Subject: Palletizing cell for our carton lines

We need a small gantry palletizer cell: a roller conveyor brings lidded cartons in from the right, and a gripper on a gantry stacks them on a pallet on the floor. At present two people lift these cartons all day. We would take about 20 cells a year. Price should sit in the middle of the market.

A carton measures 384 x 285 x 167 mm with its lid and weighs up to 15 kg. The lid is loose, 38 mm deep, and stands 4 mm proud of the box all round, so a carton must never hang from it. Our line delivers at 648 mm above the floor. The pallet is 800 mm wide, 960 mm deep and 112 mm high. It takes cartons two across, three deep and five high, and a pallet truck fetches it from the front.

We need six cartons a minute, even on the lowest layer, and each must return to its taught place within 3 mm. The cell may take 2.6 m of width and 2.2 m of depth, under a clear height of 3.1 m. It may weigh 600 kg. The control cabinet can stand apart and doesn't count. We have 400 V three-phase, 3 kW for each cell, and air at 6 bar. The hall is dry, with card dust.

People walk past on all sides and must be kept away from moving parts. If power or air fails, nothing may fall.

A steel fabrication and machining shop will build the cells. It has no budget for moulds or castings, and its mill takes work up to 2 m long and 0.5 m wide, so no large welded frame can be machined whole.

## Design

## What the stack asks of the strokes

The gripper must reach two columns, three rows, five layers and the pick place. I hold a raised carton with its underside at 1,162 mm. The pallet's deck is at 112 mm, so the lowest layer lies 1,050 mm down. The working places span 577 mm in X and 1,173 mm in Y. With overtravel the strokes become 700, 1,203 and 1,094 mm.

Estimated moving masses are bridge 54 kg, carriage 25 kg, mast and ram 29 kg, gripper 8 kg and carton 15 kg: 131 kg along X and 77 kg along Y. I ramp at 2 m/s² to 1 m/s.

## Main choices

| Choice | Alternative | Why it loses |
|---|---|---|
| Clamp the box below its lid | Suction from above | It lifts the loose lid |
| Mast with a ram that doubles its stroke | One rigid mast | The top guide block ends at 2,029 mm; adding 1,094 mm gives 3,123 mm, over the ceiling limit before any cable loop |
| One X belt at the rear | A belt on each side | Needs a second pulley set and a cross shaft; the rails can take the skew |
| Flat bridge plate | Box section with end plates | Stiffer, but must be welded and then machined; the plate takes rails, motor and idler on one face |
| Rail beams screwed between posts | Frame welded whole | Too big for the mill |

## Frame and bridge

Four posts of 82.55 mm square tube, wall 4 mm, stand at 1,120 x 1,600 mm centres. Each rail beam has its pad milled after welding, then is screwed between the posts with eight M12 screws and levelled in their play. Only the rear pad has a shoulder. The front rail is set parallel by running the bridge along it.

Belt and load lie far apart when the carriage is at the front: 154 N x 1.54 m for the carriage and 108 N x 0.88 m for the bridge, about 332 N m. Outer blocks 200 mm apart turn that into 1.7 kN, or 6.1 kN in a 960 N stop, small for a size 25 roller guide rated above 20 kN.

The bridge is aluminium, 240 x 19.05 mm. Under 755 N at midspan it sags 0.9 mm if the screwed-down rails work fully with it, and about 3.3 mm if they only lie on it (FL³/48EI). The gripper hangs 262 mm beside its centre and also twists it. Both errors repeat for cartons of one weight, so places are taught under load.

## Lift

The rack moves the mast 547 mm. Two belts over idlers on the mast, clamped to carriage and ram, move the ram as far again. Either belt is meant to carry the ram alone: 314 N at rest, 720 N if the brake drops on the way up, to be checked against its rating. The ram weighs twice on the rack: 20 + 2 x (9 + 8 + 15) = 84 kg, or 824 N. Accelerating the mast at 2 m/s² adds (20 + 4 x 32) x 2 = 296 N.

| Axis | Needed | Available |
|---|---|---|
| X | 131 x 2 = 262 N; estimated 390 N with friction and rotor | 380 N rated at 1 m/s, 960 N peak |
| Y | 77 x 2 = 154 N; estimated 260 N | the same drive |
| Z | 824 + 296 = 1,120 N | 2.39 N m x 30 x 0.9 / 0.046 m = 1,400 N; 2,100 N peak |
| Rollers | estimated 12 N m | 13 N m rated, 24 N m peak |

X needs more than its rating only while it ramps. The lift brake holds 2.4 x 30 / 0.046 = 1,565 N before losses, 1.9 times the hanging load.

## Holding a carton under its lid

Each jaw has a 32 mm cylinder with a 16 mm rod: 603 mm² x 0.6 N/mm² = 362 N. Lifting 15 kg at 4 m/s² takes 207 N, so the two faces need a friction coefficient of 0.29. Rubber on card should give about 0.5. The pads are 9.5 mm thick, so the jaw plate clears the 4 mm lid edge. Rows stand 33 mm apart, which leaves an open jaw plate 6 mm from the next carton. Lane guides 282 mm apart centre the 277 mm box at the pick place. Check valves keep the grip if air fails.

## Pieces and how they are made

At 20 cells a year everything comes from stock, so shapes stay flat, straight or round.

| Pieces | Material | Process |
|---|---|---|
| Posts, beams, guard, conveyor frame | mild steel S235 | sawn, drilled, welded, powder coated |
| Welded brackets, drag plate, mast bar | mild steel S235 | laser cut, tapped, milled where rails seat |
| Bridge plate, carriage, jaws | aluminium 6061-T6 | laser cut or milled, anodised |
| Fingers | aluminium 7075-T6 | milled |
| Rack, pinion | steel C45 | gear cut |
| Idler studs, caps, roller axles | steel 11SMnPb30 | turned |
| Roller tubes; hubs and sheave | S235; 6061-T6 | turned |
| Covers, trays, chain bracket | steel DC01 | laser cut, folded |
| Lane guides; jaw pads | acetal; natural rubber | cut from stock |

Servos, reducers, profile rails, belts, gripper, shock absorbers, sensors and light curtains are bought. The servos are sealed to IP65 and the guide blocks have wipers against card dust.

## End stops and cables

At full speed the bridge carries 131 x 1² / 2 = 66 J into a 130 J absorber, and the carriage 39 J into one of 59 J. Motors pushing at 960 N make that 90 and 53 J, with the carriage's rotor still to be added. The lift misses: 148 x 0.45² / 2 + (824 + 2,100) x 0.01 = 44 J into 31 J, so it needs a larger absorber.

The cabinet plugs into a box on the right rear post. Lines cross to bridge, carriage and ram through three energy chains. The X and Y chains have dividers that keep cables and hose in separate lanes.

## Building and servicing it

1. Erect posts and side beams, lower in the rail beams, level and screw them.
2. Slide the conveyor in from the right without its lower legs, pass the right guard over it, then fit the legs.
3. Fit X rails, bridge, Y rails, then the X and Y drives.
4. Set on the carriage, then the mast with its ram, then the lift drive.
5. Fit jaws, left and rear guards, and curtains.

The ends of the X and Y belts meet in their clamps, so these belts change without dismantling an axis. Jack screws tension both.

## Check against the brief

- **Payload 15 kg:** axis drives and grip suffice by calculation; friction on the real card is to be tested.
- **Six a minute:** farthest place, lowest layer: two crossings of 1.7 s, 1.4 s each way down and up at the stack, 0.8 s each way at the pick, two jaw strokes of 0.3 s. That is 8.4 s, or 7.1 a minute. To be tested with settling time.
- **Return within 3 mm:** not shown; bridge twist is the main risk. Its shift between light and 15 kg cartons has to be worked out, then tested.
- **Floor 2.6 x 2.2 m:** met as drawn, 2.35 x 1.92 m over the stop button and conveyor end; the guard changes below have 0.25 x 0.28 m left.
- **Height 3.1 m:** met, 2.80 m over the cable loop.
- **Mass 600 kg:** estimated at 530 kg; to be weighed.
- **Stack on the pallet:** all 30 places are within reach, but lids overhang the deck by 2 mm at the left and 2.5 mm at the rear; the buyer is to be asked whether they may.
- **Supply:** met on 400 V and 6 bar; motors rated 2 x 400 + 750 + 180 = 1,730 W leave 1,270 W for losses and controls.
- **Line, truck and mill:** met: rollers at 648 mm, floor guides 806 mm apart and open to the front, largest milled piece (bridge plate) 1,702 x 282 mm.
- **Nothing falls:** to be tested. Brakes, paired ram belts and check valves hold a carton at rest. If the lift brake drops on the way down, it slows the carton at up to 2 x (1,565 - 824) / 148 = 10 m/s². That needs a friction coefficient of 0.41, and the 2 x (1,565 + 824) / 148 = 32 m/s² on the way up needs 0.47, only just under the 0.5 expected. A 3.2 N m brake would need 0.56 and 0.61, and the carton might slip, so the lift servo has one of 2.4 N m. Its drive is set to brake no harder, and never together with the brake. The grip is to be tested by cutting the power at full speed with 15 kg in the jaws.
- **People kept away:** missed as it stands. Bars close three sides except for the carton inlet, which has its own light curtain above the rollers but stays partly open below them, and another curtain watches the front. I kept all of them tight to the frame. A hand at 2 m/s covers 300 mm during the 0.15 s stop, and the front curtain stands less than 100 mm from moving parts. The bars are also too close for their gaps. The carriage also runs above the guard, which ends at 1,685 mm. The cell needs closed panels and a front gate, all too high to reach over, with the gate locked until the axes stand still, and a tunnel round the rollers with the inlet curtain at its outer end and the carton sensor, which mutes it, farther out still. Once the stopping time is measured, heights, tunnel length and the added weight, for which 70 kg are left, have to be worked out before release. The model has none of these changes yet.
- **Cost:** not costed, which must come before a mid-market price can be judged.

Also open: at the left column one block per rail runs just past the end of the pad, on overhanging rail, so each left post needs a packing plate under the rail, laid on once the beam screws have gone in through the open post top. Posts, conveyor and stack lie within the strokes, so only the controller keeps the jaws off them; its limits are to be proved before release. The roller drive has little in hand, so its torque is to be measured with full cartons on the rollers; above 13 N m it needs a larger gearmotor.

design.py (build123d, millimetres) builds the pieces and their assembly, and ends with product, the parts list, where each made piece names the folder of its shop programs. Its other words: bodies: what moves as one, the first standing still; joins: how the copies of a body hold; joints: a tree, each at 0 in the pose drawn; stops: copies that meet at the end of a range; couples: gears, screws, belts and cables; cables: drawn only; order: each copy with the way it comes from, and how far; show: about six seconds of the product at work; stands: false if it is held, hung or bolted down; mounted: what a wall, door or bench holds; yearly: how many are made in a year; spec: the ratings, loads, sizes and flows of such a product; drives: what moves each axis; tools: tool points with their payload; unit: two parts of one bought reducer or screw; tolerances: datums, sizes and fits that matter, by piece. Part 1 of 5:

FILE: design.py
"""Gantry palletizer cell: a four-post Cartesian robot with a side-clamp gripper, its infeed roller conveyor and its guard."""
import math

from build123d import *


# ---------------------------------------------------------------- stock and standards
SHEET, TRAY_T, STRAP, THIN, LIGHT, PLATE, HEAVY = 1.52, 1.9, 3.04, 4.76, 6.35, 9.53, 12.7
PITCH = {4: 0.7, 5: 0.8, 6: 1, 8: 1.25, 12: 1.75, 16: 2}  # ISO 261
FINE = {8: 1, 14: 1.5, 20: 1.5, 25: 1.5}  # barrels of sensors (IEC 60947-5-2) and shock absorbers
TAP_DRILL = {4: 3.3, 5: 4.2, 6: 5, 8: 6.8, 12: 10.2, 16: 14}
CLEAR = {4: 4.5, 5: 5.5, 6: 6.6, 8: 9, 10: 11, 12: 14}  # ISO 273
COUNTERBORE = {5: (10, 5.5), 6: (11, 6.4), 8: (15, 8.6)}
CAP_HEAD = {4: (7, 3), 5: (8.5, 4), 6: (10, 5), 8: (13, 6), 12: (18, 10)}  # ISO 4762: head, key
BUTTON_HEAD = {4: (7.6, 2.2, 2.5), 5: (9.5, 2.75, 3), 8: (14, 4.4, 5)}  # ISO 7380: head, height, key
SUNK_HEAD = 13.44  # ISO 10642 M6
VENT = 4.5  # in tubes that are welded shut
DOWEL, DOWEL_L, DOWEL_TIGHT, DOWEL_SLIP = 6, 20, 5.97, 6.03  # ISO 2338
KEY_PLAY, BEARING_TIGHT, LEAD_IN = 0.04, 0.01, 0.5  # hub keyways D10, bearing seats M7
BUFFER_D, BUFFER_L = 15, 20
PLAIN_WASHER = {6: (6.4, 12, 1.6), 12: (13, 24, 2.5)}  # ISO 7089
RIVET_NUT, RIVET_NUT_HEAD, RIVET_NUT_L, RIVET_NUT_THREAD = 7, 10, 12.5, 6.5  # M5, drawn without the bulge that setting gives it
PORT_D, PORT_BORE = 22, 19  # cable ports and their grommets
SWITCH_L, SWITCH_GAP = 50, 1.5  # home switches, set by their threads

# The lowest layer lies deeper than the rack can reach, so the mast's tube is a ram that runs out as far again: 1094 in all
X_RANGE, Y_RANGE, Z_RANGE, JAW_RANGE = (-460, 240), (-184, 1019), (-545, 2), (-12, 28)
# Each range ends on a shock absorber, at least 15 beyond the last working place; rails, belts and chains leave room for its stroke
X_SHOCK = dict(thread=25, body=100, out=35, stroke=25, button=18, nut=(32, 8), joules=130)
Y_SHOCK = dict(thread=20, body=68, out=22, stroke=15, button=16, nut=(24, 6), joules=59)
Z_SHOCK = dict(thread=14, body=60, out=16, stroke=10, button=11, nut=(17, 5), joules=31)

# ---------------------------------------------------------------- frame
POST, POST_WALL, POST_R = 82.55, 4, 8
POST_X, SPAN, FRAME_H, TIE_Z = 560, 1600, 1600, 162
BASE, ANCHORS = 160, 112
POST_L, SIDE_BEAM_L, RAIL_BEAM_L = FRAME_H - HEAVY, SPAN - POST, 2 * POST_X - POST
BEAM_Z, FRAME_BACK = FRAME_H - POST / 2, SPAN + POST / 2
PAD_W, PAD_T = 76.2, 9.525  # milled from 12.7 on the welded beam, which leaves a shoulder for the rail
BEAM_END, BEAM_SCREWS, SIDE_BEAM_DROP = 15.88, 40, 5  # the rail beams are screwed on from inside the posts, and levelled in the screws' play
BEAM_TUBE_L = RAIL_BEAM_L - 2 * BEAM_END
BOX, BOX_Z, BOX_SCREWS = (150, 200, 90), 330, 240  # connector box
DUCT, DUCT_WALL, DUCT_R, DUCT_X, DUCT_Z, DUCT_L = (63.5, 25.4), 1.5, 3, 551, 700, 600

# ---------------------------------------------------------------- size 25 roller guides (ISO 12090)
RAIL_W, RAIL_H, RAIL_WAIST, RAIL_PITCH, RAIL_SEAT = 23, 23.6, 3.5, 30, 14.6
BLOCK_L, BLOCK_CAPS, BLOCK_STEEL, BLOCK_GAP = 98, 88, 64, 5.5
NARROW_W, NARROW_H, NARROW_HOLES, NARROW_THREAD = 48, 40, (35, 35), (6, 9)
FLANGE_W, FLANGE_H, FLANGE_HOLES, FLANGE_THREAD = 70, 36, (45, 57), (8, 10)
X_RAIL_L, Y_RAIL_L, Z_RAIL_L = 1200, 1700, 1070
X_RAIL_HOLES, Y_RAIL_HOLES, Z_RAIL_HOLES = range(185, 1190, RAIL_PITCH), range(26, 1386, RAIL_PITCH), range(25, 1060, RAIL_PITCH)
X_RAIL_X, X_RAIL_Z, X_RAIL_END_HOLE, X_BLOCKS = -680, FRAME_H + PAD_T, 15, (-100, 0, 100)

# ---------------------------------------------------------------- size 15 ball guide (ISO 12090)
SMALL_RAIL, SMALL_WAIST, SMALL_SEAT = 15, 2.2, 9.7
SMALL_L, SMALL_STEEL, SMALL_W, SMALL_H, SMALL_GAP, SMALL_HOLES, SMALL_THREAD = 61, 39, 34, 28, 4.3, (26, 26), (4, 6)

# ---------------------------------------------------------------- servos, reducers and 25 AT10 belts
SERVO_400 = dict(flange=60, length=113, spigot=50, circle=70, screw=5, shaft=14, reach=30, rotor=32)  # IEC 60072 flange
SERVO_750 = dict(flange=80, length=145, spigot=70, circle=90, screw=6, shaft=19, reach=35, rotor=42)
SERVO_EAR, PLUG, PLUG_SIDE, PLUG_BACK = 8, 18, 11, (50, 24)  # plugs
COLLAR, COLLAR_Z, COLLAR_SCREW = 24, (5, 22), (4.5, 4, 13)  # clamp hub on a servo's shaft
REDUCER, REDUCER_SPIGOT, REDUCER_CIRCLE, REDUCER_SHAFT, REDUCER_RATIO = 70, 52, 62, 16, 15
GEARBOX, GEARBOX_L, GEARBOX_SPIGOT, GEARBOX_CIRCLE, GEARBOX_SHAFT, GEARBOX_IN = 90, 100, 68, 80, 22, (60, 54)
BELT_W, BELT_T, BELT_PITCH, PULLEY_TEETH = 25, 2, 10, 24  # the belts are drawn closed and without their teeth; the ends of the X and Y belts meet in their clamps
PULLEY_D, PULLEY_RIM, PULLEY_W, PULLEY_LIP, PULLEY_GAP = 74.6, 80, 32, 2.5, 6
PULLEY_SEAT = PLATE + PULLEY_GAP
IDLER_BEARING, IDLER_FLOOR, IDLER_THROAT, CIRCLIP = (20, 42, 12), 3, 36, (44.5, 1.85)  # 6004, DIN 472
AXLE_COLLAR, AXLE_OUT, AXLE_THREAD, CAP_D, CAP_NOSE = 25, 14, 15, 34, 7
STUD_FOOT, STUD_THREAD, SHIM = (40, 12), 18, (8.4, 25, 1.5)
AXLE_SHOULDER, AXLE_SEAT = AXLE_OUT + IDLER_FLOOR, 2 * IDLER_BEARING[2] - 0.5
CAP_L = PULLEY_W + AXLE_OUT - IDLER_FLOOR - 2 * IDLER_BEARING[2]
WASHER_D, WASHER_T = 28, 3
CLAMP_L, CLAMP_W, CLAMP_T, CLAMP_HOLES, CLAMP_GROOVE, SPACER_T = 120, 50.8, 7.938, (80, 36), (7.4, 2.6), 22.225

# ---------------------------------------------------------------- X drive
X_BELT_Y, X_BELT_Z, X_MOTOR_X, X_IDLER_X = 1716, 1624, 495, -552
X_PLATE_TOP, MOTOR_PLATE_W, MOTOR_PLATE_NOSE, X_BACK_H = X_BELT_Z - PULLEY_W / 2 - PULLEY_GAP, 100, 42, 84
X_REACH = X_BELT_Y - FRAME_BACK - PLATE
IDLER_PLATE, IDLER_PLATE_Z, SHELF, JACK_LUG, JACK_H = (82, 100), 1560, (-42, 30, 28), (30, 25), 6.5
SHELF_TOP = X_BELT_Z - PULLEY_W / 2 - AXLE_OUT
STOP_LUG, STOP_LUG_Z, STOP_LUG_BACK, SWITCH_LUG_W, X_SWITCH = 44, 1562, 44, 24, (273, 1620, 1502)

# ---------------------------------------------------------------- bridge and Y drive
BRIDGE_X, BRIDGE_W, BRIDGE_T, BRIDGE_Y = -52, 240, 19.05, (-44, 1638)
BRIDGE_EARS = (268, 84)  # they cover the outer X blocks
BRIDGE_Z = X_RAIL_Z + FLANGE_H
DECK, BRIDGE_LEFT, BRIDGE_RIGHT = BRIDGE_Z + BRIDGE_T, BRIDGE_X - BRIDGE_W / 2, BRIDGE_X + BRIDGE_W / 2
Y_RAILS, Y_RAIL_Y = (BRIDGE_X - 73, BRIDGE_X + 73), 52
Y_BELT_X, Y_MOTOR_Y, Y_IDLER_Y = -77, 1544, -8
Y_PLATE_X, Y_BRACKET_H = Y_BELT_X + PULLEY_W / 2 + PULLEY_GAP, 108
FOOT_L, FOOT_SCREWS, WIDE_FOOT, NARROW_FOOT = 188, 156, (Y_PLATE_X, -5, -14), (48, BRIDGE_RIGHT, 57)  # from, to, screws
TENSIONER, TENSIONER_FLOOR, TENSIONER_RIB, TENSIONER_SEAT = (101.6, 94, 15.875), 6, 12, (88.6, 8.5)
FORK_FOOT, FORK_SCREWS, FORK_LUG_W, TAKE_UP = (88, 72), (46, 46), 36, 10
CABLE_SLOT, CABLE_SLOT_AT = (44, 76), (-82, 1500)
DRAG_T, DRAG_TAB, DRAG_SCREWS, DRAG_SCREW_Z = 19.05, (-30, 96), (-18, -2, 54, 86), DECK - 8
DRAG_HEAD, DRAG_STEM, DRAG_FOOT = (-40, DRAG_TAB[1], 1598, DECK - 1), (16, 58), (-92, 1492, 1536)
X_CLAMP_X, TOW_BAR, RISER_DUCT_Z, RISER_DUCT_L, DUCT_STAY, DUCT_STAY_X = 21, (25.4, 75), 1548, 92, (25.4, 12.7), 33
DRAG_BACK = X_BELT_Y - PULLEY_D / 2 - BELT_T
STRIKER, STRIKER_FACE, STRIKER_SCREWS = (46, 34.925, 31.75), 88, 27  # the front end stop

# ---------------------------------------------------------------- carriage
CAR_X, CAR_Y, CAR_TAIL, CAR_TOP, UPRIGHT_T = (-165, 155), (211, 531), 448, 2045, 15.88  # the base ends short to pass the motor
CAR_Z = DECK + NARROW_H
CAR_DECK, UPRIGHT_X = CAR_Z + HEAVY, CAR_X[1] - UPRIGHT_T
Y_BLOCKS, Y_CLAMP_Y, IDLER_NOTCH = (300, 399), 370, (40, 20)  # the blocks stand back and the base is notched to reach the front row
Y_BELT_Z = CAR_DECK + 2 * SPACER_T + CLAMP_T - PULLEY_D / 2
UPRIGHT_SCREWS, UPRIGHT_DOWELS = (236, 322, 400, 470, 515), (270, 492)
GUSSET_X, GUSSET_STEP, GUSSET_R, GUSSET_SCREWS_X, GUSSET_SCREWS_Z = (-19, 65), 98, 45, (0, 100), (30, 105, 180, 255, 310)
GUSSET_HOLE, CORNER_HOLE = (110, 39), (-153, 220)
STRUT_TOE, STRUT_X, STRUT_Z, STRUT_SCREW_X, STRUT_SCREWS_Z = (-45, 14), (-20, 25), (130, 150, 245), -33, (155, 225)
Y_SHOCK_X, Y_SWITCH, Z_SWITCH = -30, (-30, 245), (329.5, 1872)
HOLDER_T = 25.4  # holders of the shock absorbers: size, height of the thread, screws, and how far each stands behind its button
Y_HOLDER = dict(wide=48, high=34.925, seat=17.5, screws=33, back=(31, 64))
Z_HOLDER = dict(wide=46, high=19.05, seat=10, screws=30, back=(26, 26))
Y_STOPS = (STRIKER_FACE - Y_RANGE[0], Y_MOTOR_Y - MOTOR_PLATE_W / 2 - PLATE - Y_RANGE[1])
Z_STOPS = (1737, 1916)
RISER_X, RISER_Y, RISER_SLOT = 90, 409, (34, 48)
ARM_Y, ARM_SCREWS = 352, (96, 124)
HUB, HUB_AT, HUB_SCREWS = (30, 130, 20), (95, 1938), 116

# ---------------------------------------------------------------- mast
MAST_Y, MAST_W, MAST_Z, MAST_L = 317, 120.65, 1483, 1220
MAST_X, MAST_TOP = CAR_X[1] + NARROW_H, MAST_Z + MAST_L
MAST_FACE, MAST_FOOT = MAST_X + HEAVY, MAST_Z + 13  # the bar ends clear of the head plate
Z_RAIL_Y, Z_RAIL_Z, Z_BLOCKS = 270, MAST_TOP - Z_RAIL_L, (1764, 1872, 1980)
MAST_TUBE, MAST_TUBE_WALL, MAST_TUBE_R = 38.1, THIN, 7
TIE_HOLES, MAST_PORTS = (75, 280, 480, 1075, 1170), (17, 1102)
MODULE, PINION_TEETH, BACKLASH, PINION_W, PINION_HUB, PINION_Y, PINION_Z = 2, 46, 0.1, 20, (44, 10), 434, 1793
PINION_RECESS = (58, 12.7, 1.5)  # a ring in its face: diameter, width, depth
RACK_W, RACK_H, RACK_TEETH = 19.05, 31.75, 110
RACK_L, RACK_Z, RACK_LINE = RACK_TEETH * math.pi * MODULE, PINION_Z - 9 * math.pi * MODULE, PINION_Y - MODULE * PINION_TEETH / 2
RACK_Y, RACK_SCREWS, RACK_DOWEL = 368, range(21, 690, 130), 346
PINION_X = MAST_X - RACK_W / 2 - PINION_W / 2 - PINION_HUB[1]
DOG, DOG_SCREWS = (19.05, 38.1, 36), (9, 27)
DOGS = (Z_STOPS[0] - Z_RANGE[1] - DOG[2], Z_STOPS[1] - Z_RANGE[0])
HEAD_X, HEAD, HEAD_HOLES = 210, (120, 124), ((10, 54), (54, 33))

# ---------------------------------------------------------------- the ram's guide and its two 10 AT5 belts, of which either carries it alone
RAM_X, RAM_RAIL_Z, RAM_RAIL_L, RAM_RAIL_HOLES, RAM_BLOCKS = MAST_FACE + 3.5, 1515, 760, range(20, 760, 60), (-49, 49)
RAM_SLOT, RAM_SLOT_TOP = 18, 2580
SADDLE, SADDLE_Z, SADDLE_SCREWS, CHANNEL_W = (160, 63.5, 19.05), 1610, (130, 51), SMALL_W + 3
CHANNEL_DEEP = MAST_X - RAM_X + SMALL_H
RAM_BELT_W, RAM_BELT_GAP, RAM_BELT_T, RAM_PITCH, RAM_TEETH = 10, 0.5, 1.5, 5, 20
RAM_IDLER_D, RAM_IDLER_RIM, RAM_IDLER_W, RAM_IDLERS, RAM_SLEEVE, SLEEVE_FOOT = 30.6, 36, 23.5, (1835, 2660), (12, 26.5), (24, 1.3)
IDLER_TIE, IDLER_TIE_T, IDLER_TIE_SCREWS, RAM_TAKE_UP = (63, 40), 7.94, 48, 6
RAM_STOP, RAM_STOP_Z, RAM_STOP_SCREWS, RAM_STOP_SIDE, RAM_BUFFER, RAM_JACK = (31.75, 25.4, 28), 1862, (7, 21), 7, (-21, -6), (-4.5, -6)
RAM_CLAMP, RAM_CLAMPS, RAM_GROOVE, RAM_CAP_W, RAM_CAP_HOLES, RAM_CLAMP_SCREWS = (60, 34.925), (2485, 1940), (4.05, 1.3), 34, (45, 25), 20
CLAMP_FOOT, CLAMP_FOOT_SCREWS = (105, 14.287, 19.05), (38, 58)
RAM_BELT_X, RAM_BELT_Y = (CAR_X[1] + RAM_X - CLAMP_FOOT[2]) / 2, MAST_Y + (RAM_IDLER_D - HEAVY) / 2

# ---------------------------------------------------------------- energy chains: bend radius, depth, width, wall, runs, end screws
LINK, CROSSBAR, CHAIN_END = 33, (2.4, 12), 20  # the pivoted links of each chain are drawn as one piece
LINES, DIVIDER = (10, 6, 6, 5, 8, 6), (1, 8)  # lift motor, air, lift encoder, signals, Y motor, Y encoder: each has a lane between dividers
Z_CHAIN = dict(radius=80, depth=28, width=89, wall=4, fixed=763, moving=90, holes=56, inside=True, proud=0, lines=())
X_CHAIN = dict(radius=75, depth=25, width=66, wall=4, fixed=165, moving=265, holes=36, inside=False, proud=0, lines=LINES)
Y_CHAIN = dict(radius=75, depth=25, width=40, wall=2.5, fixed=541, moving=124, holes=14, inside=False, proud=2, lines=LINES[:4])
Z_LOOP = (CAR_X[1] + Z_CHAIN["depth"] / 2 + Z_CHAIN["radius"], 456, 2708)
X_LOOP, Y_LOOP = (-330, 1722, 1437.5), (-50, ARM_Y + CHAIN_END / 2 - Y_CHAIN["moving"], 1624.5)
X_CHAIN_OUT, Y_CHAIN_OUT = (c["radius"] + c["depth"] / 2 + c["proud"] for c in (X_CHAIN, Y_CHAIN))
X_TRAY_X, X_TRAY_L, X_TRAY_W, X_TRAY_H, HANGERS = -600, 800, 74, 20, (-450, 150)
Y_TRAY_Y, Y_TRAY_L, Y_TRAY_W, Y_TRAY_LIP, Y_TRAY_SCREWS, Y_TRAY_SCREW_X = 52, 1240, 175, 30, range(40, 1240, 290), -162
BRACKET_Z, BRACKET_H, BRACKET_Y, BRACKET_SCREW_Y, BRACKET_SCREWS = 2618, 80, (340, 398, 510), 352, (25, 62)
BRACKET_X, BRACKET_LUG_L = RAM_X + 2 + PLATE, 28

# ---------------------------------------------------------------- cartons, pallet and gripper
CARTON, LID_H, LID_LAP = (384, 285, 167), 38, 4
PALLET, PALLET_AT, PALLET_BLOCK, BOARD, DECK_GAPS, DECK_GAP = (800, 960, 112), (44, 444), 115, 17, (-190, -68, 68, 190), 26
COLUMNS, ROWS, LAYERS, HELD_Z = (-166, 229), (148, 466, 784), 5, 1162  # the rows leave room for the open jaws, and the held carton hangs 26 below their tips
GUIDE, GUIDE_WALL, GUIDE_L, GUIDE_Y, GUIDE_PLAY, MOUTH_L, MOUTH_FLARE = 50.8, 5, 600, 300, 3, 160, 15
GRIPPER, GRIPPER_SCREWS, GRIPPER_ROD, ROD_SOCKET = (80, 124, 62), (60, 90), 16, 12
RODS = ((20, -11), (-12.5, 17))  # a jaw's piston rod and its toothed guide rod, from the body's middle
ROD_Z = MAST_Z - HEAVY - GRIPPER[2] / 2
JAW, JAW_Z, JAW_SLOTS, JAW_SLOT = (378, 172), 1184, (-130, 0, 130), (30, 106)
PADS, JAW_PAD, RUBBER, PAD_BEVEL, SQUEEZE = (38, 92, 167), (38.1, 103), 9.525, 30, 0.3  # they grip the box below its lid
PAD_NOSE = RUBBER / math.tan(math.radians(PAD_BEVEL))
FINGER_W, FINGER_T, FINGER_Z, FINGER_HOLE, JAW_SPACER, JAW_SCREWS = 76.2, 19.05, (1366, 1472), -29, (44.45, 28.575), (50, 24)
JAW_SCREW_Z, JAW_TIP = FINGER_Z[0] + JAW_SPACER[0] / 2, 4  # the jaws end inside the carton's outline, clear of covers, lane guides and end stop
JAW_FACE = CARTON[1] / 2 - LID_LAP - SQUEEZE + RUBBER
FINGER_FACE = JAW_FACE - JAW_SPACER[1] - FINGER_T
VALVE, VALVE_X, VALVE_SCREWS = (28, 66, 26), 172, 54

# ---------------------------------------------------------------- guard
GUARD, GUARD_WALL, GUARD_R = 38.1, 2, 4
GUARD_X, GUARD_Y, GUARD_Z, GUARD_MID = 700, (-100, 1780), (104, 1666), 929
GUARD_D, GUARD_H, GUARD_W = GUARD_Y[1] - GUARD_Y[0], GUARD_Z[1] - GUARD_Z[0], 2 * (GUARD_X - GUARD)
BAR, BAR_HOLE, BAR_PITCH, BAR_ENTRY = 6.35, 6.5, 40, 10
SIDE_BARS, REAR_BARS = range(-40, 1721, BAR_PITCH), range(-620, 621, BAR_PITCH)
INLET, HANGING_END = (984, 1470, 1660), 680  # the bars stand clear of the conveyor and the cartons
BAR_TOP, LOWER_BAR_TOP = (z - GUARD / 2 + BAR_ENTRY for z in (GUARD_Z[1], GUARD_MID))
BAR_FOOT, UPPER_BAR_FOOT = (z - GUARD / 2 + GUARD_WALL for z in (GUARD_Z[0], GUARD_MID))
GUARD_BOLTS, GUARD_FEET_Y = (150, 700, 1400), (-70, 1750)
SLEEVE, SLEEVE_WALL, SLEEVE_HOLE, ACCESS, CURTAIN_HOLE = 12.7, 1.6, 12.9, 11, 7
SOLE, SHOE_H, SHOE_L, SHOE_SLOPE = (118, 44), 22.225, 78, 60
SOLE_ANCHORS, ANCHOR_WELL = 80, 22  # two M10 socket screws a foot
GUARD_LEG_L = GUARD_Z[0] - GUARD / 2 - LIGHT - SHOE_H
CURTAIN, CURTAIN_SCREWS, CURTAIN_OFF = (25, 28, 1600), (181, 1381), 5
INLET_CURTAIN_L, INLET_CURTAIN_Y, INLET_CURTAIN_SCREWS = 288, (-60, 1740), 16  # watches the opening above the rollers
STOP_BOX, STOP_BOX_Y, STOP_BOX_X, STOP_BOX_SCREWS = (60, 60, 40), -40, 1280, 40  # one at the pallet, one at the infeed

# ---------------------------------------------------------------- conveyor
BED_Y, BED_W, BED_X, COVER_TOP, ROLLER_TOP = 1321, 662, (70, 1564), 671, 648
BED_CUT = (516, 604)  # the rear side is parted at the post
SIDE, SIDE_WALL, SIDE_R, SIDE_Z = (38.1, 88.9), 2.5, 4, 571
SIDE_Y, SIDE_TOP = BED_W / 2 - SHEET - SIDE[0] / 2, SIDE_Z + SIDE[1] / 2
LEG, LEG_WALL, LEG_R, LEGS_X, LEG_Y, LEG_Z, LEG_SEAM, BEARER_Z = 60.325, 2.5, 5, (281, 841, 1401), 240, 73, 315, 570
SPIGOT, SPIGOT_WALL, SPIGOT_L, SPIGOT_SCREW = 53.975, 6.35, 80, 17
BRACE, BRACE_WALL, BRACE_R, BRACE_Z = 57.15, 2, 4, 377
UPPER_LEG_L, LOWER_LEG_L, BEARER_L = BEARER_Z - LEG / 2 - LEG_SEAM, LEG_SEAM - LEG_Z - HEAVY, 2 * SIDE_Y - SIDE[0]
ROLLER, ROLLER_WALL, ROLLER_L = 41.275, 1.5, 578
ROLLER_Z, ROLLERS = ROLLER_TOP - ROLLER / 2, [*range(192, 497, 76), *range(624, 1537, 76)]
ROLLER_BEARING, ROLLER_AXLE, ROLLER_AXLE_L, ROLLER_THREAD = (12, 28, 8), 14.287, 592, 10  # 6001
JOURNAL_L = (ROLLER_AXLE_L - ROLLER_L) / 2 + ROLLER_BEARING[2]
ROLLER_TAIL, STRIP_PLAY, AXLE_SLOT = 8, 1.5, 12.3  # an axle is screwed to the front strip and floats in a slot of the rear one
ROLLER_SPACER, ROLLER_SPACER_WALL, ROLLER_SPACER_L = 15.875, 1.8, 6.7
TUBE_SEAT, TUBE_SEAT_L = 38.7, 13
HUB_D, HUB_PLUG, HUB_PLUG_L, HUB_THROAT, PLAIN_HUB_L, DRIVE_HUB_L = 41, TUBE_SEAT + 0.08, 12, 24, 4, 32
CORD, GROOVES, GROOVE_W, HUB_ROOT = 5, (14, 24), 6, 33  # round belts
SHEAVE_D, SHEAVE_ROOT, SHEAVE_L, SHEAVE_X, SHEAVE_Z, SHEAVE_GAP = 50, 42, 32, 966, 498, 8
WORM_SHAFT, WORM_SPIGOT, WORM_CIRCLE = 14, 50, 65  # size 30 worm gearbox
SHEAVE_GUARD, SHEAVE_GUARD_Z, SHEAVE_GUARD_EAR, SHEAVE_GUARD_SCREWS = (80, 54), (-40, 26), 24, ((-54, -26), (-54, 12))
SCREEN_X, SCREEN_Z = 640, (300, 600)
COVER_SEAMS, COVER_W, COVER_SKIRT, COVER_LIP, COVER_SCREW = (128, 693, 1003, 1568), 168, 146, 19, 45
LANE, LANE_X, LANE_GUIDE, LANE_FLAT, LANE_Z, LANE_SCREWS = 282, 225, (467, 15), 385, 660, range(20, 400, 120)  # centres a carton between the open jaws
END_STOP_X, END_STOP, END_STOP_Z, STOP_POST_X, STOP_POST_Y, STOP_POST, STOP_POST_L = 219, (440, 52), 702, 100, 160, 25.4, 120
ROD, ROD_HOLE, STOP_ROD_L = 12.7, 12.9, 140
STAND_AT, STAND_L, STAND_FOOT, STAND_SCREWS = (1033, 1538), 400, (30, 56), 40
STAND_ARM_W, STAND_ARM_Y = 17, 1646
CROSS, CROSS_L, CROSS_OFF, CROSS_Z, CROSS_X = 28.575, 44, 16, 1040, 1135
ARM_ROD_X, ARM_ROD_L, SENSOR_ROD_L, SENSOR_Y = 987, 168, 220, 1315
WAITING_X = 1116

RIGHT, LEFT, BACK, FRONT, UP, DOWN = (1, 0, 0), (-1, 0, 0), (0, 1, 0), (0, -1, 0), (0, 0, 1), (0, 0, -1)
ON, UNDER = (Align.CENTER, Align.CENTER, Align.MIN), (Align.CENTER, Align.CENTER, Align.MAX)
CUT, BOTH = Mode.SUBTRACT, (-1, 1)


# ================================================================ features
def grid(a, b, x=0, y=0):
    """The corners of a rectangle a by b about x, y."""
    return [(x + i * a / 2, y + j * b / 2) for i in BOTH for j in BOTH]


def bolt_circle(d, x=0, y=0):
    return grid(d / math.sqrt(2), d / math.sqrt(2), x, y)


def level(spots, z):
    return [(x, y, z) for x, y in spots]


def patch(x0, x1, y0, y1, mode=Mode.ADD):
    with Locations(((x0 + x1) / 2, (y0 + y1) / 2)):
        Rectangle(abs(x1 - x0), abs(y1 - y0), mode=mode)


def block(x0, x1, y0, y1, z0, z1, mode=Mode.ADD):
    with Locations(((x0 + x1) / 2, (y0 + y1) / 2, (z0 + z1) / 2)):
        Box(abs(x1 - x0), abs(y1 - y0), abs(z1 - z0), mode=mode)


def disc(d, z0, z1, mode=Mode.ADD):
    with Locations((0, 0, (z0 + z1) / 2)):
        Cylinder(d / 2, abs(z1 - z0), mode=mode)


def boss(d, high, spots, way=UP):
    with Locations(*[Plane(s, z_dir=way) for s in spots]):
        Cylinder(d / 2, high, align=ON)


def drill(d, depth, spots, face=UP):
    """Holes into the face that looks toward `face`."""
    with Locations(*[Plane(s, z_dir=face) for s in spots]):
        Cylinder(d / 2, depth, align=UNDER, mode=CUT)


def tap(d, depth, spots, face=UP):
    """Blind threads, drilled three pitches deeper."""
    drill(d, depth, spots, face)
    drill(TAP_DRILL[d], depth + 3 * PITCH[d], spots, face)


def counterbore(d, depth, spots, face=UP):
    drill(CLEAR[d], depth, spots, face)
    drill(*COUNTERBORE[d], spots, face)


def rivet_nut_holes(depth, spots, face):
    with Locations(*[Plane(s, z_dir=face) for s in spots]):
        CounterSinkHole(RIVET_NUT / 2, RIVET_NUT_HEAD / 2, depth, 90)


def prism(across, z0, z1, sides=6, mode=Mode.ADD):
    with BuildSketch(Plane.XY.offset(z0)) as outline:
        RegularPolygon(across / 2, sides, major_radius=False)
    extrude(outline.sketch, z1 - z0, mode=mode)


def slab(w, h, r, z0, z1):
    with BuildSketch(Plane.XY.offset(z0)) as outline:
        RectangleRounded(w, h, r)
    extrude(outline.sketch, z1 - z0)


def tube(w, h, wall, r, length, start=0):
    with BuildSketch(Plane.XY.offset(start)) as section:
        RectangleRounded(w, h, r)
        RectangleRounded(w - 2 * wall, h - 2 * wall, r - wall, mode=CUT)
    extrude(section.sketch, length)


def mitred(length):
    """A guard tube between two mitres; +Y is the inside of its frame."""
    tube(GUARD, GUARD, GUARD_WALL, GUARD_R, length + 2 * GUARD, -GUARD)
    split(bisect_by=Plane((0, 0, 0), z_dir=(0, -1, 1)))
    split(bisect_by=Plane((0, 0, length), z_dir=(0, -1, -1)))


def fold(line, t, x0, x1):
    """Sheet along X, folded on the middle line (y, z) with an inner radius of one thickness."""
    with BuildSketch(Plane.YZ.offset(x0)) as section:
        with BuildLine():
            FilletPolyline(*line, radius=1.5 * t)
        trace(line_width=t)
    extrude(section.sketch, x1 - x0, dir=RIGHT)


def key_size(shaft):
    """DIN 6885: width, and the radii of the shaft's and the hub's keyway floors."""
    w, sunk = (6, 3.5) if shaft > 17 else (5, 3)
    return w, shaft / 2 - sunk, shaft / 2 - sunk + w + 0.3


def keyed_bore(shaft, length):
    w, _, roof = key_size(shaft)
    disc(shaft, 0, length, CUT)
    block(0, roof, -(w + KEY_PLAY) / 2, (w + KEY_PLAY) / 2, 0, length, CUT)


def journal(d, z0, z1):
    """A shaft with a lead-in at its end."""
    disc(d, z0, z1 - LEAD_IN)
    with Locations((0, 0, z1)):
        Cone(d / 2, d / 2 - LEAD_IN, LEAD_IN, align=UNDER)


def keyed_end(shaft, shoulder, length):
    """A shaft end with its key seat and M6 centre thread."""
    w, floor, _ = key_size(shaft)
    journal(shaft - 0.03, shoulder, shoulder + length)
    with BuildSketch(Plane.YZ.offset(floor)) as seat:
        with Locations((0, shoulder + 15)):
            SlotOverall(25, w, rotation=90)
    extrude(seat.sketch, w, mode=CUT)
    drill(6, 16, [(0, 0, shoulder + length)])


# ================================================================ frame
def make_base_plate():
    with BuildPart() as p:
        slab(BASE, BASE, 4, 0, HEAVY)
        drill(CLEAR[12], HEAVY, level([*grid(ANCHORS, ANCHORS), (0, 0)], HEAVY))
    return p.part


def post():
    """The holes in the outer wall let the key through to the beam's screws."""
    tube(POST, POST, POST_WALL, POST_R, POST_L)
    drill(CLEAR[12], POST, [(POST / 2, y, z) for y, z in grid(BEAM_SCREWS, BEAM_SCREWS, 0, BEAM_Z - HEAVY)], RIGHT)


def make_post():
    with BuildPart() as p:
        post()
    return p.part


def make_feed_post():
    with BuildPart() as p:
        post()
        rivet_nut_holes(POST_WALL, [(0, POST / 2, BOX_Z - HEAVY + s * BOX_SCREWS / 2) for s in BOTH], BACK)
    return p.part


def make_side_beam():
    with BuildPart() as p:
        tube(POST, POST, POST_WALL, POST_R, SIDE_BEAM_L)
        drill(VENT, POST_WALL, [(0, -POST / 2, SIDE_BEAM_L / 2)], FRONT)
    return p.part


PAD_SCREWS = [X_RAIL_X + s for s in X_RAIL_HOLES[::2]]


def make_rail_beam():
    with BuildPart() as p:
        tube(POST, POST, POST_WALL, POST_R, BEAM_TUBE_L, -BEAM_TUBE_L / 2)
        drill(CLEAR[8], POST_WALL, [(0, POST / 2, s) for s in PAD_SCREWS], BACK)  # room for the screws' tips
    return p.part


def make_beam_end_plate():
    with BuildPart() as p:
        slab(POST, POST, POST_R, 0, BEAM_END)
        drill(12, BEAM_END, level(grid(BEAM_SCREWS, BEAM_SCREWS), BEAM_END))
    return p.part


def make_rail_pad():
    with BuildPart() as p:
        Box(RAIL_BEAM_L, PAD_W, HEAVY, align=ON)
        block(-RAIL_BEAM_L / 2, RAIL_BEAM_L / 2, -PAD_W / 2, RAIL_W / 2, PAD_T, HEAVY, CUT)
        drill(6, PAD_T, [(x, 0, PAD_T) for x in PAD_SCREWS])
    return p.part


def make_front_rail_pad():
    """It has no shoulder: the bridge, run along the rear rail, sets the front one parallel."""
    with BuildPart() as p:
        Box(RAIL_BEAM_L, PAD_W, PAD_T, align=ON)
        drill(6, PAD_T, [(x, 0, PAD_T) for x in PAD_SCREWS])
    return p.part


def make_cable_duct():
    with BuildPart() as p:
        tube(*DUCT, DUCT_WALL, DUCT_R, DUCT_L)
    return p.part


def make_motor_back_plate():
    with BuildPart() as p:
        slab(MOTOR_PLATE_W + 30, X_BACK_H + 4, 3, 0, PLATE)
    return p.part


def motor_plate(below, above):
    with BuildPart() as p:
        block(-MOTOR_PLATE_W / 2, MOTOR_PLATE_W / 2, -below, above, 0, PLATE)
        disc(REDUCER_SPIGOT, 0, PLATE, CUT)
        drill(CLEAR[5], PLATE, level(bolt_circle(REDUCER_CIRCLE), PLATE))
    return p.part


def make_x_motor_plate():
    return motor_plate(X_REACH, MOTOR_PLATE_NOSE)


def make_x_gusset():
    with BuildPart() as p:
        with BuildSketch():
            Polygon((0, 0), (0, -X_BACK_H), (20, -X_BACK_H), (X_REACH + MOTOR_PLATE_NOSE, -24), (X_REACH + MOTOR_PLATE_NOSE, 0), align=None)
        extrude(amount=PLATE)
    return p.part


def make_idler_plate():
    with BuildPart() as p:
        slab(*IDLER_PLATE, 3, 0, PLATE)
    return p.part


def make_idler_shelf():
    with BuildPart() as p:
        with BuildSketch() as s:
            patch(SHELF[0], SHELF[1], -X_REACH, SHELF[2])
            fillet(s.vertices().group_by(Axis.Y)[-1], 8)
            SlotCenterToCenter(TAKE_UP, 13.5, mode=CUT)
        extrude(amount=HEAVY)
    return p.part


def make_jack_lug():
    with BuildPart() as p:
        block(-JACK_LUG[0] / 2, JACK_LUG[0] / 2, -HEAVY, JACK_LUG[1] - HEAVY, 0, PLATE)
        drill(5, PLATE, [(0, JACK_H, PLATE)])
    return p.part


STOP_Y = DRAG_BACK - DRAG_T / 2


def make_stop_lug():
    with BuildPart() as p:
        with BuildSketch() as s:
            patch(FRAME_BACK - STOP_Y, FRAME_BACK - STOP_Y + STOP_LUG, -STOP_LUG / 2, STOP_LUG / 2)
            fillet(s.vertices().group_by(Axis.X)[-1], 8)
        extrude(amount=HEAVY)
        disc(X_SHOCK["thread"], 0, HEAVY, CUT)
    return p.part


def make_switch_lug():
    """Hangs under the rear beam and holds the X home switch."""
    with BuildPart() as p:
        with BuildSketch():
            Circle(SWITCH_LUG_W / 2)
            patch(0, FRAME_H - POST - X_SWITCH[2], -SWITCH_LUG_W / 2, SWITCH_LUG_W / 2)
        extrude(amount=PLATE)
        disc(8, 0, PLATE, CUT)
    return p.part


X_TRAY_Z = X_LOOP[2] - X_CHAIN_OUT - TRAY_T
X_TRAY_LINE = [(-X_TRAY_W / 2, X_TRAY_H), (-X_TRAY_W / 2, TRAY_T / 2), (X_TRAY_W / 2, TRAY_T / 2), (X_TRAY_W / 2, X_TRAY_H)]


def make_tray_hanger():
    drop, near, far = X_TRAY_Z - FRAME_H + POST, X_LOOP[1] - SPAN - X_TRAY_W / 2 - 6, X_LOOP[1] - SPAN + X_TRAY_W / 2
    with BuildPart() as p:
        with BuildSketch():
            Polygon((0, 0), (0, -40), (near - 8, drop - 4), (near + 6, drop - 15), (far, drop - 15), (far, drop), (near + 4, drop), (near + 4, drop + 30), (30, -30), (30, 0), align=None)
        extrude(amount=THIN)
    return p.part


def make_x_tray():
    end = X_LOOP[0] + X_CHAIN["fixed"] - CHAIN_END / 2 - X_TRAY_X
    with BuildPart() as p:
        fold(X_TRAY_LINE, TRAY_T, 0, X_TRAY_L)
        drill(CLEAR[4], TRAY_T, [(end, s * X_CHAIN["holes"] / 2, TRAY_T) for s in BOTH])
    return p.part


def floor_angle(length, inset):
    with BuildSketch() as section:
        patch(0, GUIDE, 0, GUIDE_WALL)
        patch(0, GUIDE_WALL, 0, GUIDE)
    extrude(section.sketch, length)
    drill(CLEAR[10], GUIDE_WALL, [(30, GUIDE_WALL, z) for z in (inset, length - inset)], BACK)


def make_pallet_guide():
    with BuildPart() as p:
        floor_angle(GUIDE_L, 60)
    return p.part


def make_guide_mouth():
    slope = math.tan(math.radians(MOUTH_FLARE))
    with BuildPart() as p:
        floor_angle(MOUTH_L, 40)
        split(bisect_by=Plane((0, 0, 0), z_dir=(-slope, 0, 1)))
        split(bisect_by=Plane((0, 0, MOUTH_L), z_dir=(-slope, 0, -1)))
    return p.part


# ================================================================ belt drives
def make_idler():
    seat = IDLER_FLOOR + 2 * IDLER_BEARING[2]
    with BuildPart() as p:
        disc(PULLEY_D, 0, PULLEY_W)
        disc(PULLEY_RIM, 0, PULLEY_LIP)
        disc(PULLEY_RIM, PULLEY_W - PULLEY_LIP, PULLEY_W)
        disc(IDLER_THROAT, 0, IDLER_FLOOR, CUT)
        disc(IDLER_BEARING[1] - BEARING_TIGHT, IDLER_FLOOR, PULLEY_W, CUT)
        disc(CIRCLIP[0], seat, seat + CIRCLIP[1], CUT)
        chamfer(p.edges().group_by(Axis.Z)[-1].sort_by(SortBy.RADIUS)[0], 0.5)
    return p.part


def make_idler_axle():
    top = AXLE_SHOULDER + AXLE_SEAT
    with BuildPart() as p:
        disc(AXLE_COLLAR, 0, AXLE_SHOULDER)
        disc(IDLER_BEARING[0], AXLE_SHOULDER, top)
        chamfer(p.edges().group_by(Axis.Z)[-1], 0.5)
        disc(TAP_DRILL[8], 0, top, CUT)
        disc(8, 0, AXLE_THREAD, CUT)
        disc(8, top - AXLE_THREAD, top, CUT)
    return p.part


def make_idler_stud():
    """The X idler stands free, on a wide foot and an M12 screw."""
    top = AXLE_SHOULDER + AXLE_SEAT
    with BuildPart() as p:
        disc(STUD_FOOT[0], 0, STUD_FOOT[1])
        disc(AXLE_COLLAR, 0, AXLE_SHOULDER)
        journal(IDLER_BEARING[0], AXLE_SHOULDER, top)
        disc(TAP_DRILL[8], 0, top, CUT)
        disc(8, top - AXLE_THREAD, top, CUT)
        tap(12, STUD_THREAD, [(0, 0, 0)], DOWN)
    return p.part


def make_idler_cap():
    with BuildPart() as p:
        disc(CAP_D, 0, CAP_L - CAP_NOSE)
        disc(AXLE_COLLAR, 0, CAP_L)
        chamfer(p.edges().group_by(Axis.Z)[-1], 0.5)
        disc(CLEAR[8], 0, CAP_L, CUT)
    return p.part


def make_shaft_washer():
    with BuildPart() as p:
        disc(WASHER_D, 0, WASHER_T)
        chamfer(p.edges().group_by(Axis.Z)[-1], 0.5)
        disc(CLEAR[6], 0, WASHER_T, CUT)
    return p.part


def tooth_grooves(groove, pitch, length, top):
    with Locations((0, 0, top)), GridLocations(pitch, 0, length // pitch, 1):
        Box(groove[0], CLAMP_W, groove[1], align=UNDER, mode=CUT)


def make_belt_clamp():
    with BuildPart() as p:
        Box(CLAMP_L, CLAMP_W, CLAMP_T, align=ON)
        tooth_grooves(CLAMP_GROOVE, BELT_PITCH, CLAMP_L, CLAMP_T)
        drill(CLEAR[5], CLAMP_T, level(grid(*CLAMP_HOLES), CLAMP_T))
    return p.part


def clamp_block(t):
    with BuildPart() as p:
        Box(CLAMP_L, CLAMP_W, t, align=ON)
        drill(CLEAR[5], t, level(grid(*CLAMP_HOLES), t))
    return p.part


def make_clamp_spacer():
    return clamp_block(SPACER_T)


def make_clamp_cap():
    return clamp_block(THIN)


DRAG_Z = X_LOOP[2] + X_CHAIN_OUT
DRAG_END = X_LOOP[0] + X_CHAIN["moving"] - CHAIN_END / 2


def make_drag_plate():
    """Hangs behind the bridge: its head takes the belt's pull, its stem meets the shock absorbers, its foot tows the chain."""
    with BuildPart() as p:
        with BuildSketch() as s:
            patch(*DRAG_HEAD[:2], *[z - X_BELT_Z for z in DRAG_HEAD[2:]])
            patch(*DRAG_STEM, DRAG_FOOT[1] - X_BELT_Z, 0)
            patch(DRAG_FOOT[0], DRAG_STEM[1], *[z - X_BELT_Z for z in DRAG_FOOT[1:]])
            fillet(s.vertices(), 3)
        extrude(amount=DRAG_T)
        drill(CLEAR[8], DRAG_T, [(x, DRAG_SCREW_Z - X_BELT_Z, DRAG_T) for x in DRAG_SCREWS])
        drill(5, DRAG_T, level(grid(*CLAMP_HOLES, X_CLAMP_X), DRAG_T))
    return p.part


def make_tow_bar():
    with BuildPart() as p:
        block(-TOW_BAR[0] / 2, TOW_BAR[0] / 2, 0, TOW_BAR[1], 0, LIGHT)
        drill(4, LIGHT, [(0, X_LOOP[1] - DRAG_BACK + s * X_CHAIN["holes"] / 2, LIGHT) for s in BOTH])
    return p.part


def make_duct_stay():
    with BuildPart() as p:
        Box(*DUCT_STAY, X_BELT_Y - DUCT[1] / 2 - DRAG_BACK, align=ON)
    return p.part


def make_riser_duct():
    """Takes the cables up through the X belt's loop."""
    with BuildPart() as p:
        tube(*DUCT, DUCT_WALL, DUCT_R, RISER_DUCT_L)
    return p.part


# ================================================================ bridge
X_BLOCK_SCREWS = [(x, y) for rail in (0, SPAN) for b in X_BLOCKS for x, y in grid(*FLANGE_HOLES, BRIDGE_X + b, rail)]
Y_RAIL_SCREWS = [(x, Y_RAIL_Y + s) for x in Y_RAILS for s in Y_RAIL_HOLES[::2]]
Y_FOOT_SCREWS = [(foot[2], Y_MOTOR_Y + s * FOOT_SCREWS / 2) for foot in (WIDE_FOOT, NARROW_FOOT) for s in BOTH]
Y_FORK_SCREWS = grid(*FORK_SCREWS, Y_BELT_X, Y_IDLER_Y)
TRAY_SCREWS = [(Y_TRAY_SCREW_X, Y_TRAY_Y + s) for s in Y_TRAY_SCREWS]
STRIKER_Y = STRIKER_FACE - STRIKER[1] / 2
Y_STRIKER_SCREWS = [(Y_SHOCK_X + s * STRIKER_SCREWS / 2, STRIKER_Y) for s in BOTH]


def make_bridge_plate():
    with BuildPart() as p:
        with BuildSketch() as s:
            patch(BRIDGE_LEFT, BRIDGE_RIGHT, *BRIDGE_Y)
            with Locations((BRIDGE_X, BRIDGE_Y[0] + BRIDGE_EARS[1] / 2), (BRIDGE_X, BRIDGE_Y[1] - BRIDGE_EARS[1] / 2)):
                Rectangle(*BRIDGE_EARS)
            patch(*DRAG_TAB, SPAN, DRAG_BACK - DRAG_T)
            fillet(s.vertices(), 3)
            with Locations(CABLE_SLOT_AT):
                RectangleRounded(*CABLE_SLOT, 5, mode=CUT)
        extrude(amount=BRIDGE_T)
        counterbore(8, BRIDGE_T, level(X_BLOCK_SCREWS, BRIDGE_T))
        drill(6, BRIDGE_T, level(Y_RAIL_SCREWS + Y_FOOT_SCREWS + Y_FORK_SCREWS, BRIDGE_T))
        tap(5, 11, level(TRAY_SCREWS, 0), DOWN)
        drill(8, BRIDGE_T, level(Y_STRIKER_SCREWS, BRIDGE_T))
        tap(8, 19, [(x, DRAG_BACK - DRAG_T, DRAG_SCREW_Z - BRIDGE_Z) for x in DRAG_SCREWS], BACK)
    return p.part


def make_striker():
    """The carriage's front shock absorber meets its face, and the Y home switch sees its top."""
    with BuildPart() as p:
        Box(*STRIKER, align=ON)
        counterbore(8, STRIKER[2], [(s * STRIKER_SCREWS / 2, 0, STRIKER[2]) for s in BOTH])
    return p.part


def bracket_foot(x0, x1, screws):
    with BuildPart() as p:
        with BuildSketch() as s:
            patch(x0 - screws, x1 - screws, -FOOT_L / 2, FOOT_L / 2)
            fillet(s.vertices(), 6)
        extrude(amount=PLATE)
        drill(CLEAR[6], PLATE, [(0, k * FOOT_SCREWS / 2, PLATE) for k in BOTH])
    return p.part


def make_wide_bracket_foot():
    return bracket_foot(*WIDE_FOOT)


def make_narrow_bracket_foot():
    return bracket_foot(*NARROW_FOOT)


def make_y_motor_plate():
    below = Y_BELT_Z - DECK - PLATE
    return motor_plate(below, Y_BRACKET_H - below)


def make_y_gusset():
    long, rail = BRIDGE_RIGHT - Y_PLATE_X, Y_RAILS[1] - Y_PLATE_X
    with BuildPart() as p:
        with BuildSketch():
            Polygon((0, 0), (long, 0), (long, 31), (20, Y_BRACKET_H), (0, Y_BRACKET_H), align=None)
            with Locations((rail, 0)):
                RectangleRounded(RAIL_W + 8, 2 * (RAIL_H - PLATE + 4), 4, mode=CUT)  # the rail passes through
        extrude(amount=PLATE)
    return p.part


RIB_Y = TENSIONER[1] - FORK_FOOT[1] / 2 - TENSIONER_RIB


def make_tensioner_base():
    w, _, h = TENSIONER
    with BuildPart() as p:
        block(-w / 2, w / 2, -FORK_FOOT[1] / 2, RIB_Y + TENSIONER_RIB, 0, h)
        with BuildSketch(Plane.XY.offset(TENSIONER_FLOOR)):
            RectangleRounded(TENSIONER_SEAT[0], 2 * RIB_Y, TENSIONER_SEAT[1])
        extrude(amount=h, mode=CUT)
        drill(CLEAR[6], TENSIONER_FLOOR, level(grid(*FORK_SCREWS), TENSIONER_FLOOR))
        drill(5, TENSIONER_RIB, [(0, RIB_Y + TENSIONER_RIB, TENSIONER_FLOOR + LIGHT / 2)], BACK)
    return p.part


def make_fork_foot():
    with BuildPart() as p:
        with BuildSketch():
            RectangleRounded(*FORK_FOOT, 6)
            with Locations(*grid(*FORK_SCREWS)):
                SlotCenterToCenter(TAKE_UP, CLEAR[6], rotation=90, mode=CUT)
        extrude(amount=LIGHT)
    return p.part


def make_fork_lug():
    with BuildPart() as p:
        with BuildSketch():
            Circle(FORK_LUG_W / 2)
            patch(-FORK_LUG_W / 2, FORK_LUG_W / 2, DECK + TENSIONER_FLOOR + LIGHT - Y_BELT_Z, 0)
        extrude(amount=PLATE)
        disc(CLEAR[8], 0, PLATE, CUT)
    return p.part


Y_TRAY_X = Y_LOOP[0] - Y_CHAIN_OUT - TRAY_T / 2
Y_TRAY_FLOOR = Y_LOOP[2] - Y_CHAIN["width"] / 2 - TRAY_T / 2 - BRIDGE_Z
Y_TRAY_LINE = [(-Y_TRAY_W, Y_TRAY_FLOOR), (0, Y_TRAY_FLOOR), (0, -TRAY_T / 2), (Y_TRAY_LIP, -TRAY_T / 2)]

def make_y_tray():
    end = Y_LOOP[1] + Y_CHAIN["fixed"] - CHAIN_END / 2 - Y_TRAY_Y
    with BuildPart() as p:
        fold(Y_TRAY_LINE, TRAY_T, 0, Y_TRAY_L)
        drill(CLEAR[5], TRAY_T, [(s, Y_TRAY_X - Y_TRAY_SCREW_X, 0) for s in Y_TRAY_SCREWS])
        drill(CLEAR[4], TRAY_T, [(end, TRAY_T / 2, Y_LOOP[2] - BRIDGE_Z + s * Y_CHAIN["holes"] / 2) for s in BOTH], BACK)
    return p.part


# ================================================================ carriage
Y_BLOCK_SCREWS = [s for x in Y_RAILS for y in Y_BLOCKS for s in grid(*NARROW_HOLES, x, y)]
Z_BLOCK_SCREWS = [s for z in Z_BLOCKS for s in grid(*NARROW_HOLES, Z_RAIL_Y, z)]
FIXED_CLAMP_SCREWS = [(RAM_BELT_Y + (RAM_IDLER_D - HEAVY) / 2, RAM_CLAMPS[1] + s * RAM_CLAMP_SCREWS / 2) for s in BOTH]
UNDER_SCREWS = [(UPRIGHT_X + UPRIGHT_T / 2, y) for y in UPRIGHT_SCREWS] + [(x, CAR_Y[0] + HEAVY / 2) for x in GUSSET_SCREWS_X]
Y_HOLDER_SCREWS = [(Y_SHOCK_X + k * Y_HOLDER["screws"] / 2, y - s * (d + HOLDER_T / 2)) for y, d, s in zip(Y_STOPS, Y_HOLDER["back"], BOTH) for k in BOTH]
Z_HOLDER_SCREWS = [(RACK_Y + k * Z_HOLDER["screws"] / 2, z - s * (d + HOLDER_T / 2)) for z, d, s in zip(Z_STOPS, Z_HOLDER["back"], BOTH) for k in BOTH]
GUSSET_Y, STRUT_Y = CAR_Y[0] + HEAVY / 2, CAR_TAIL - HEAVY / 2
Z_CHAIN_FOOT = Z_LOOP[2] - Z_CHAIN["fixed"]
CHAIN_PORT = (428, Z_CHAIN_FOOT + 36)


def make_carriage_base():
    with BuildPart() as p:
        with BuildSketch() as s:
            patch(*CAR_X, CAR_Y[0], CAR_TAIL)
            fillet(s.vertices().group_by(Axis.X)[0], 10)
            patch(UPRIGHT_X, CAR_X[1], *CAR_Y)
            with Locations((RISER_X - 4, RISER_Y)):
                RectangleRounded(*RISER_SLOT, 5, mode=CUT)
            with Locations((Y_BELT_X, CAR_Y[0])):
                RectangleRounded(IDLER_NOTCH[0], 2 * IDLER_NOTCH[1], 3, mode=CUT)
        extrude(amount=HEAVY)
        drill(CLEAR[6], HEAVY, level(Y_BLOCK_SCREWS + UNDER_SCREWS + [(x, ARM_Y) for x in ARM_SCREWS], HEAVY))
        drill(5, HEAVY, level(grid(*CLAMP_HOLES[::-1], Y_BELT_X, Y_CLAMP_Y), HEAVY))
        drill(6, HEAVY, level([(STRUT_SCREW_X, STRUT_Y), *Y_HOLDER_SCREWS], HEAVY))
        drill(8, HEAVY, [(*Y_SWITCH, HEAVY)])
        drill(VENT, HEAVY, [(*CORNER_HOLE, HEAVY)])
        drill(DOWEL_TIGHT, HEAVY, [(UPRIGHT_X + UPRIGHT_T / 2, y, HEAVY) for y in UPRIGHT_DOWELS])
    return p.part


def make_carriage_upright():
    def face(spots):
        return [(y - PINION_Y, z - PINION_Z, UPRIGHT_T) for y, z in spots]

    foot = CAR_DECK - PINION_Z
    with BuildPart() as p:
        block(CAR_Y[0] - PINION_Y, CAR_Y[1] - PINION_Y, foot, CAR_TOP - PINION_Z, 0, UPRIGHT_T)
        disc(GEARBOX_SPIGOT, 0, UPRIGHT_T, CUT)
        drill(CLEAR[6], UPRIGHT_T, level(bolt_circle(GEARBOX_CIRCLE), UPRIGHT_T) + face(Z_BLOCK_SCREWS))
        drill(CLEAR[6], UPRIGHT_T, face((GUSSET_Y, CAR_DECK + z) for z in GUSSET_SCREWS_Z))
        counterbore(6, UPRIGHT_T, face((STRUT_Y, CAR_DECK + z) for z in STRUT_SCREWS_Z))
        drill(6, UPRIGHT_T, face(Z_HOLDER_SCREWS))
        drill(4, UPRIGHT_T, face((Z_LOOP[1] + s * Z_CHAIN["holes"] / 2, Z_CHAIN_FOOT + CHAIN_END / 2) for s in BOTH))
        drill(CLEAR[5], UPRIGHT_T, face(FIXED_CLAMP_SCREWS))
        drill(8, UPRIGHT_T, face([Z_SWITCH]))
        drill(PORT_D, UPRIGHT_T, face([CHAIN_PORT]))
        tap(6, 15, [(y - PINION_Y, foot, UPRIGHT_T / 2) for y in UPRIGHT_SCREWS], FRONT)
        drill(DOWEL_SLIP, 10, [(y - PINION_Y, foot, UPRIGHT_T / 2) for y in UPRIGHT_DOWELS], FRONT)
    return p.part


def make_carriage_gusset():
    high = CAR_TOP - CAR_DECK
    with BuildPart() as p:
        with BuildSketch() as s:
            patch(GUSSET_X[0], UPRIGHT_X, 0, GUSSET_STEP)
            patch(GUSSET_X[1], UPRIGHT_X, 0, high)
            fillet(s.vertices().sort_by_distance((GUSSET_X[1], GUSSET_STEP, 0))[0], GUSSET_R)
        extrude(amount=HEAVY)
        tap(6, 15, [(x, 0, HEAVY / 2) for x in GUSSET_SCREWS_X], FRONT)
        tap(6, 12, [(UPRIGHT_X, z, HEAVY / 2) for z in GUSSET_SCREWS_Z], RIGHT)
        drill(CLEAR[8], HEAVY, [(*GUSSET_HOLE, HEAVY)])
        drill(5, HEAVY, [(HUB_AT[0], HUB_AT[1] - CAR_DECK + k * HUB_SCREWS / 2, HEAVY) for k in BOTH])
    return p.part


def make_carriage_strut():
    """Arches over the lift gearbox and props the upright's rear half."""
    (toe, toe_h), (outer, inner), (arch, knee, top) = STRUT_TOE, STRUT_X, STRUT_Z
    with BuildPart() as p:
        with BuildSketch() as s:
            Polygon((toe, 0), (inner, 0), (inner, arch), (UPRIGHT_X, arch), (UPRIGHT_X, top), (outer, knee), (outer, toe_h), (toe, toe_h), align=None)
            fillet([s.vertices().sort_by_distance(v)[0] for v in ((inner, arch, 0), (outer, toe_h, 0))], 6)
        extrude(amount=HEAVY)
        drill(CLEAR[6], toe_h, [(STRUT_SCREW_X, 0, HEAVY / 2)], FRONT)
        tap(6, 13, [(UPRIGHT_X, z, HEAVY / 2) for z in STRUT_SCREWS_Z], RIGHT)
    return p.part


def make_chain_arm():
    """Reaches round the bridge's edge to the chain under it."""
    tip, middle = Y_LOOP[0] + Y_CHAIN_OUT, Y_LOOP[2] - CAR_Z
    inner, outer = ARM_SCREWS[0] - 20, ARM_SCREWS[1] + 10
    with BuildPart() as p:
        with BuildSketch() as s:
            Polygon((tip, middle - 14), (inner + 6, middle - 14), (outer, -26), (outer, 0), (inner, 0), (inner, middle + 14), (tip, middle + 14), align=None)
            fillet(s.vertices().sort_by_distance((inner, middle + 14, 0))[0], 7)
        extrude(amount=HEAVY)
        tap(6, 15, [(x, 0, HEAVY / 2) for x in ARM_SCREWS], BACK)
        tap(4, 9, [(tip, middle + k * Y_CHAIN["holes"] / 2, HEAVY / 2) for k in BOTH], LEFT)
    return p.part


def shock_holder(holder, shock):
    top = holder["high"] - holder["seat"]
    with BuildPart() as p:
        block(-holder["seat"], top, -holder["wide"] / 2, holder["wide"] / 2, -HOLDER_T, 0)
        disc(shock["thread"], -HOLDER_T, 0, CUT)
        counterbore(6, holder["high"], [(top, s * holder["screws"] / 2, -HOLDER_T / 2) for s in BOTH], RIGHT)
    return p.part


def make_y_shock_holder():
    return shock_holder(Y_HOLDER, Y_SHOCK)


def make_z_shock_holder():
    return shock_holder(Z_HOLDER, Z_SHOCK)


# ================================================================ mast and gripper
Z_RAIL_SCREWS = [(Z_RAIL_Y, Z_RAIL_Z + s) for s in Z_RAIL_HOLES]
MAST_RACK_SCREWS = [(RACK_Y, RACK_Z + s) for s in RACK_SCREWS] + [(RACK_Y, z + s) for z in DOGS for s in DOG_SCREWS]
MAST_SADDLE_SCREWS = grid(*SADDLE_SCREWS[::-1], MAST_Y, SADDLE_Z)
MAST_STOP_SCREWS = [(RAM_BELT_Y + RAM_STOP_SIDE, RAM_STOP_Z + z) for z in RAM_STOP_SCREWS]
MAST_TIE_SCREWS = [(RAM_BELT_Y + s * IDLER_TIE_SCREWS / 2, RAM_IDLERS[0]) for s in BOTH]
RAM_RAIL_SCREWS, RAM_FOOT_SCREWS = [RAM_RAIL_Z + s for s in RAM_RAIL_HOLES], [RAM_CLAMPS[0] + s for s in CLAMP_FOOT_SCREWS]
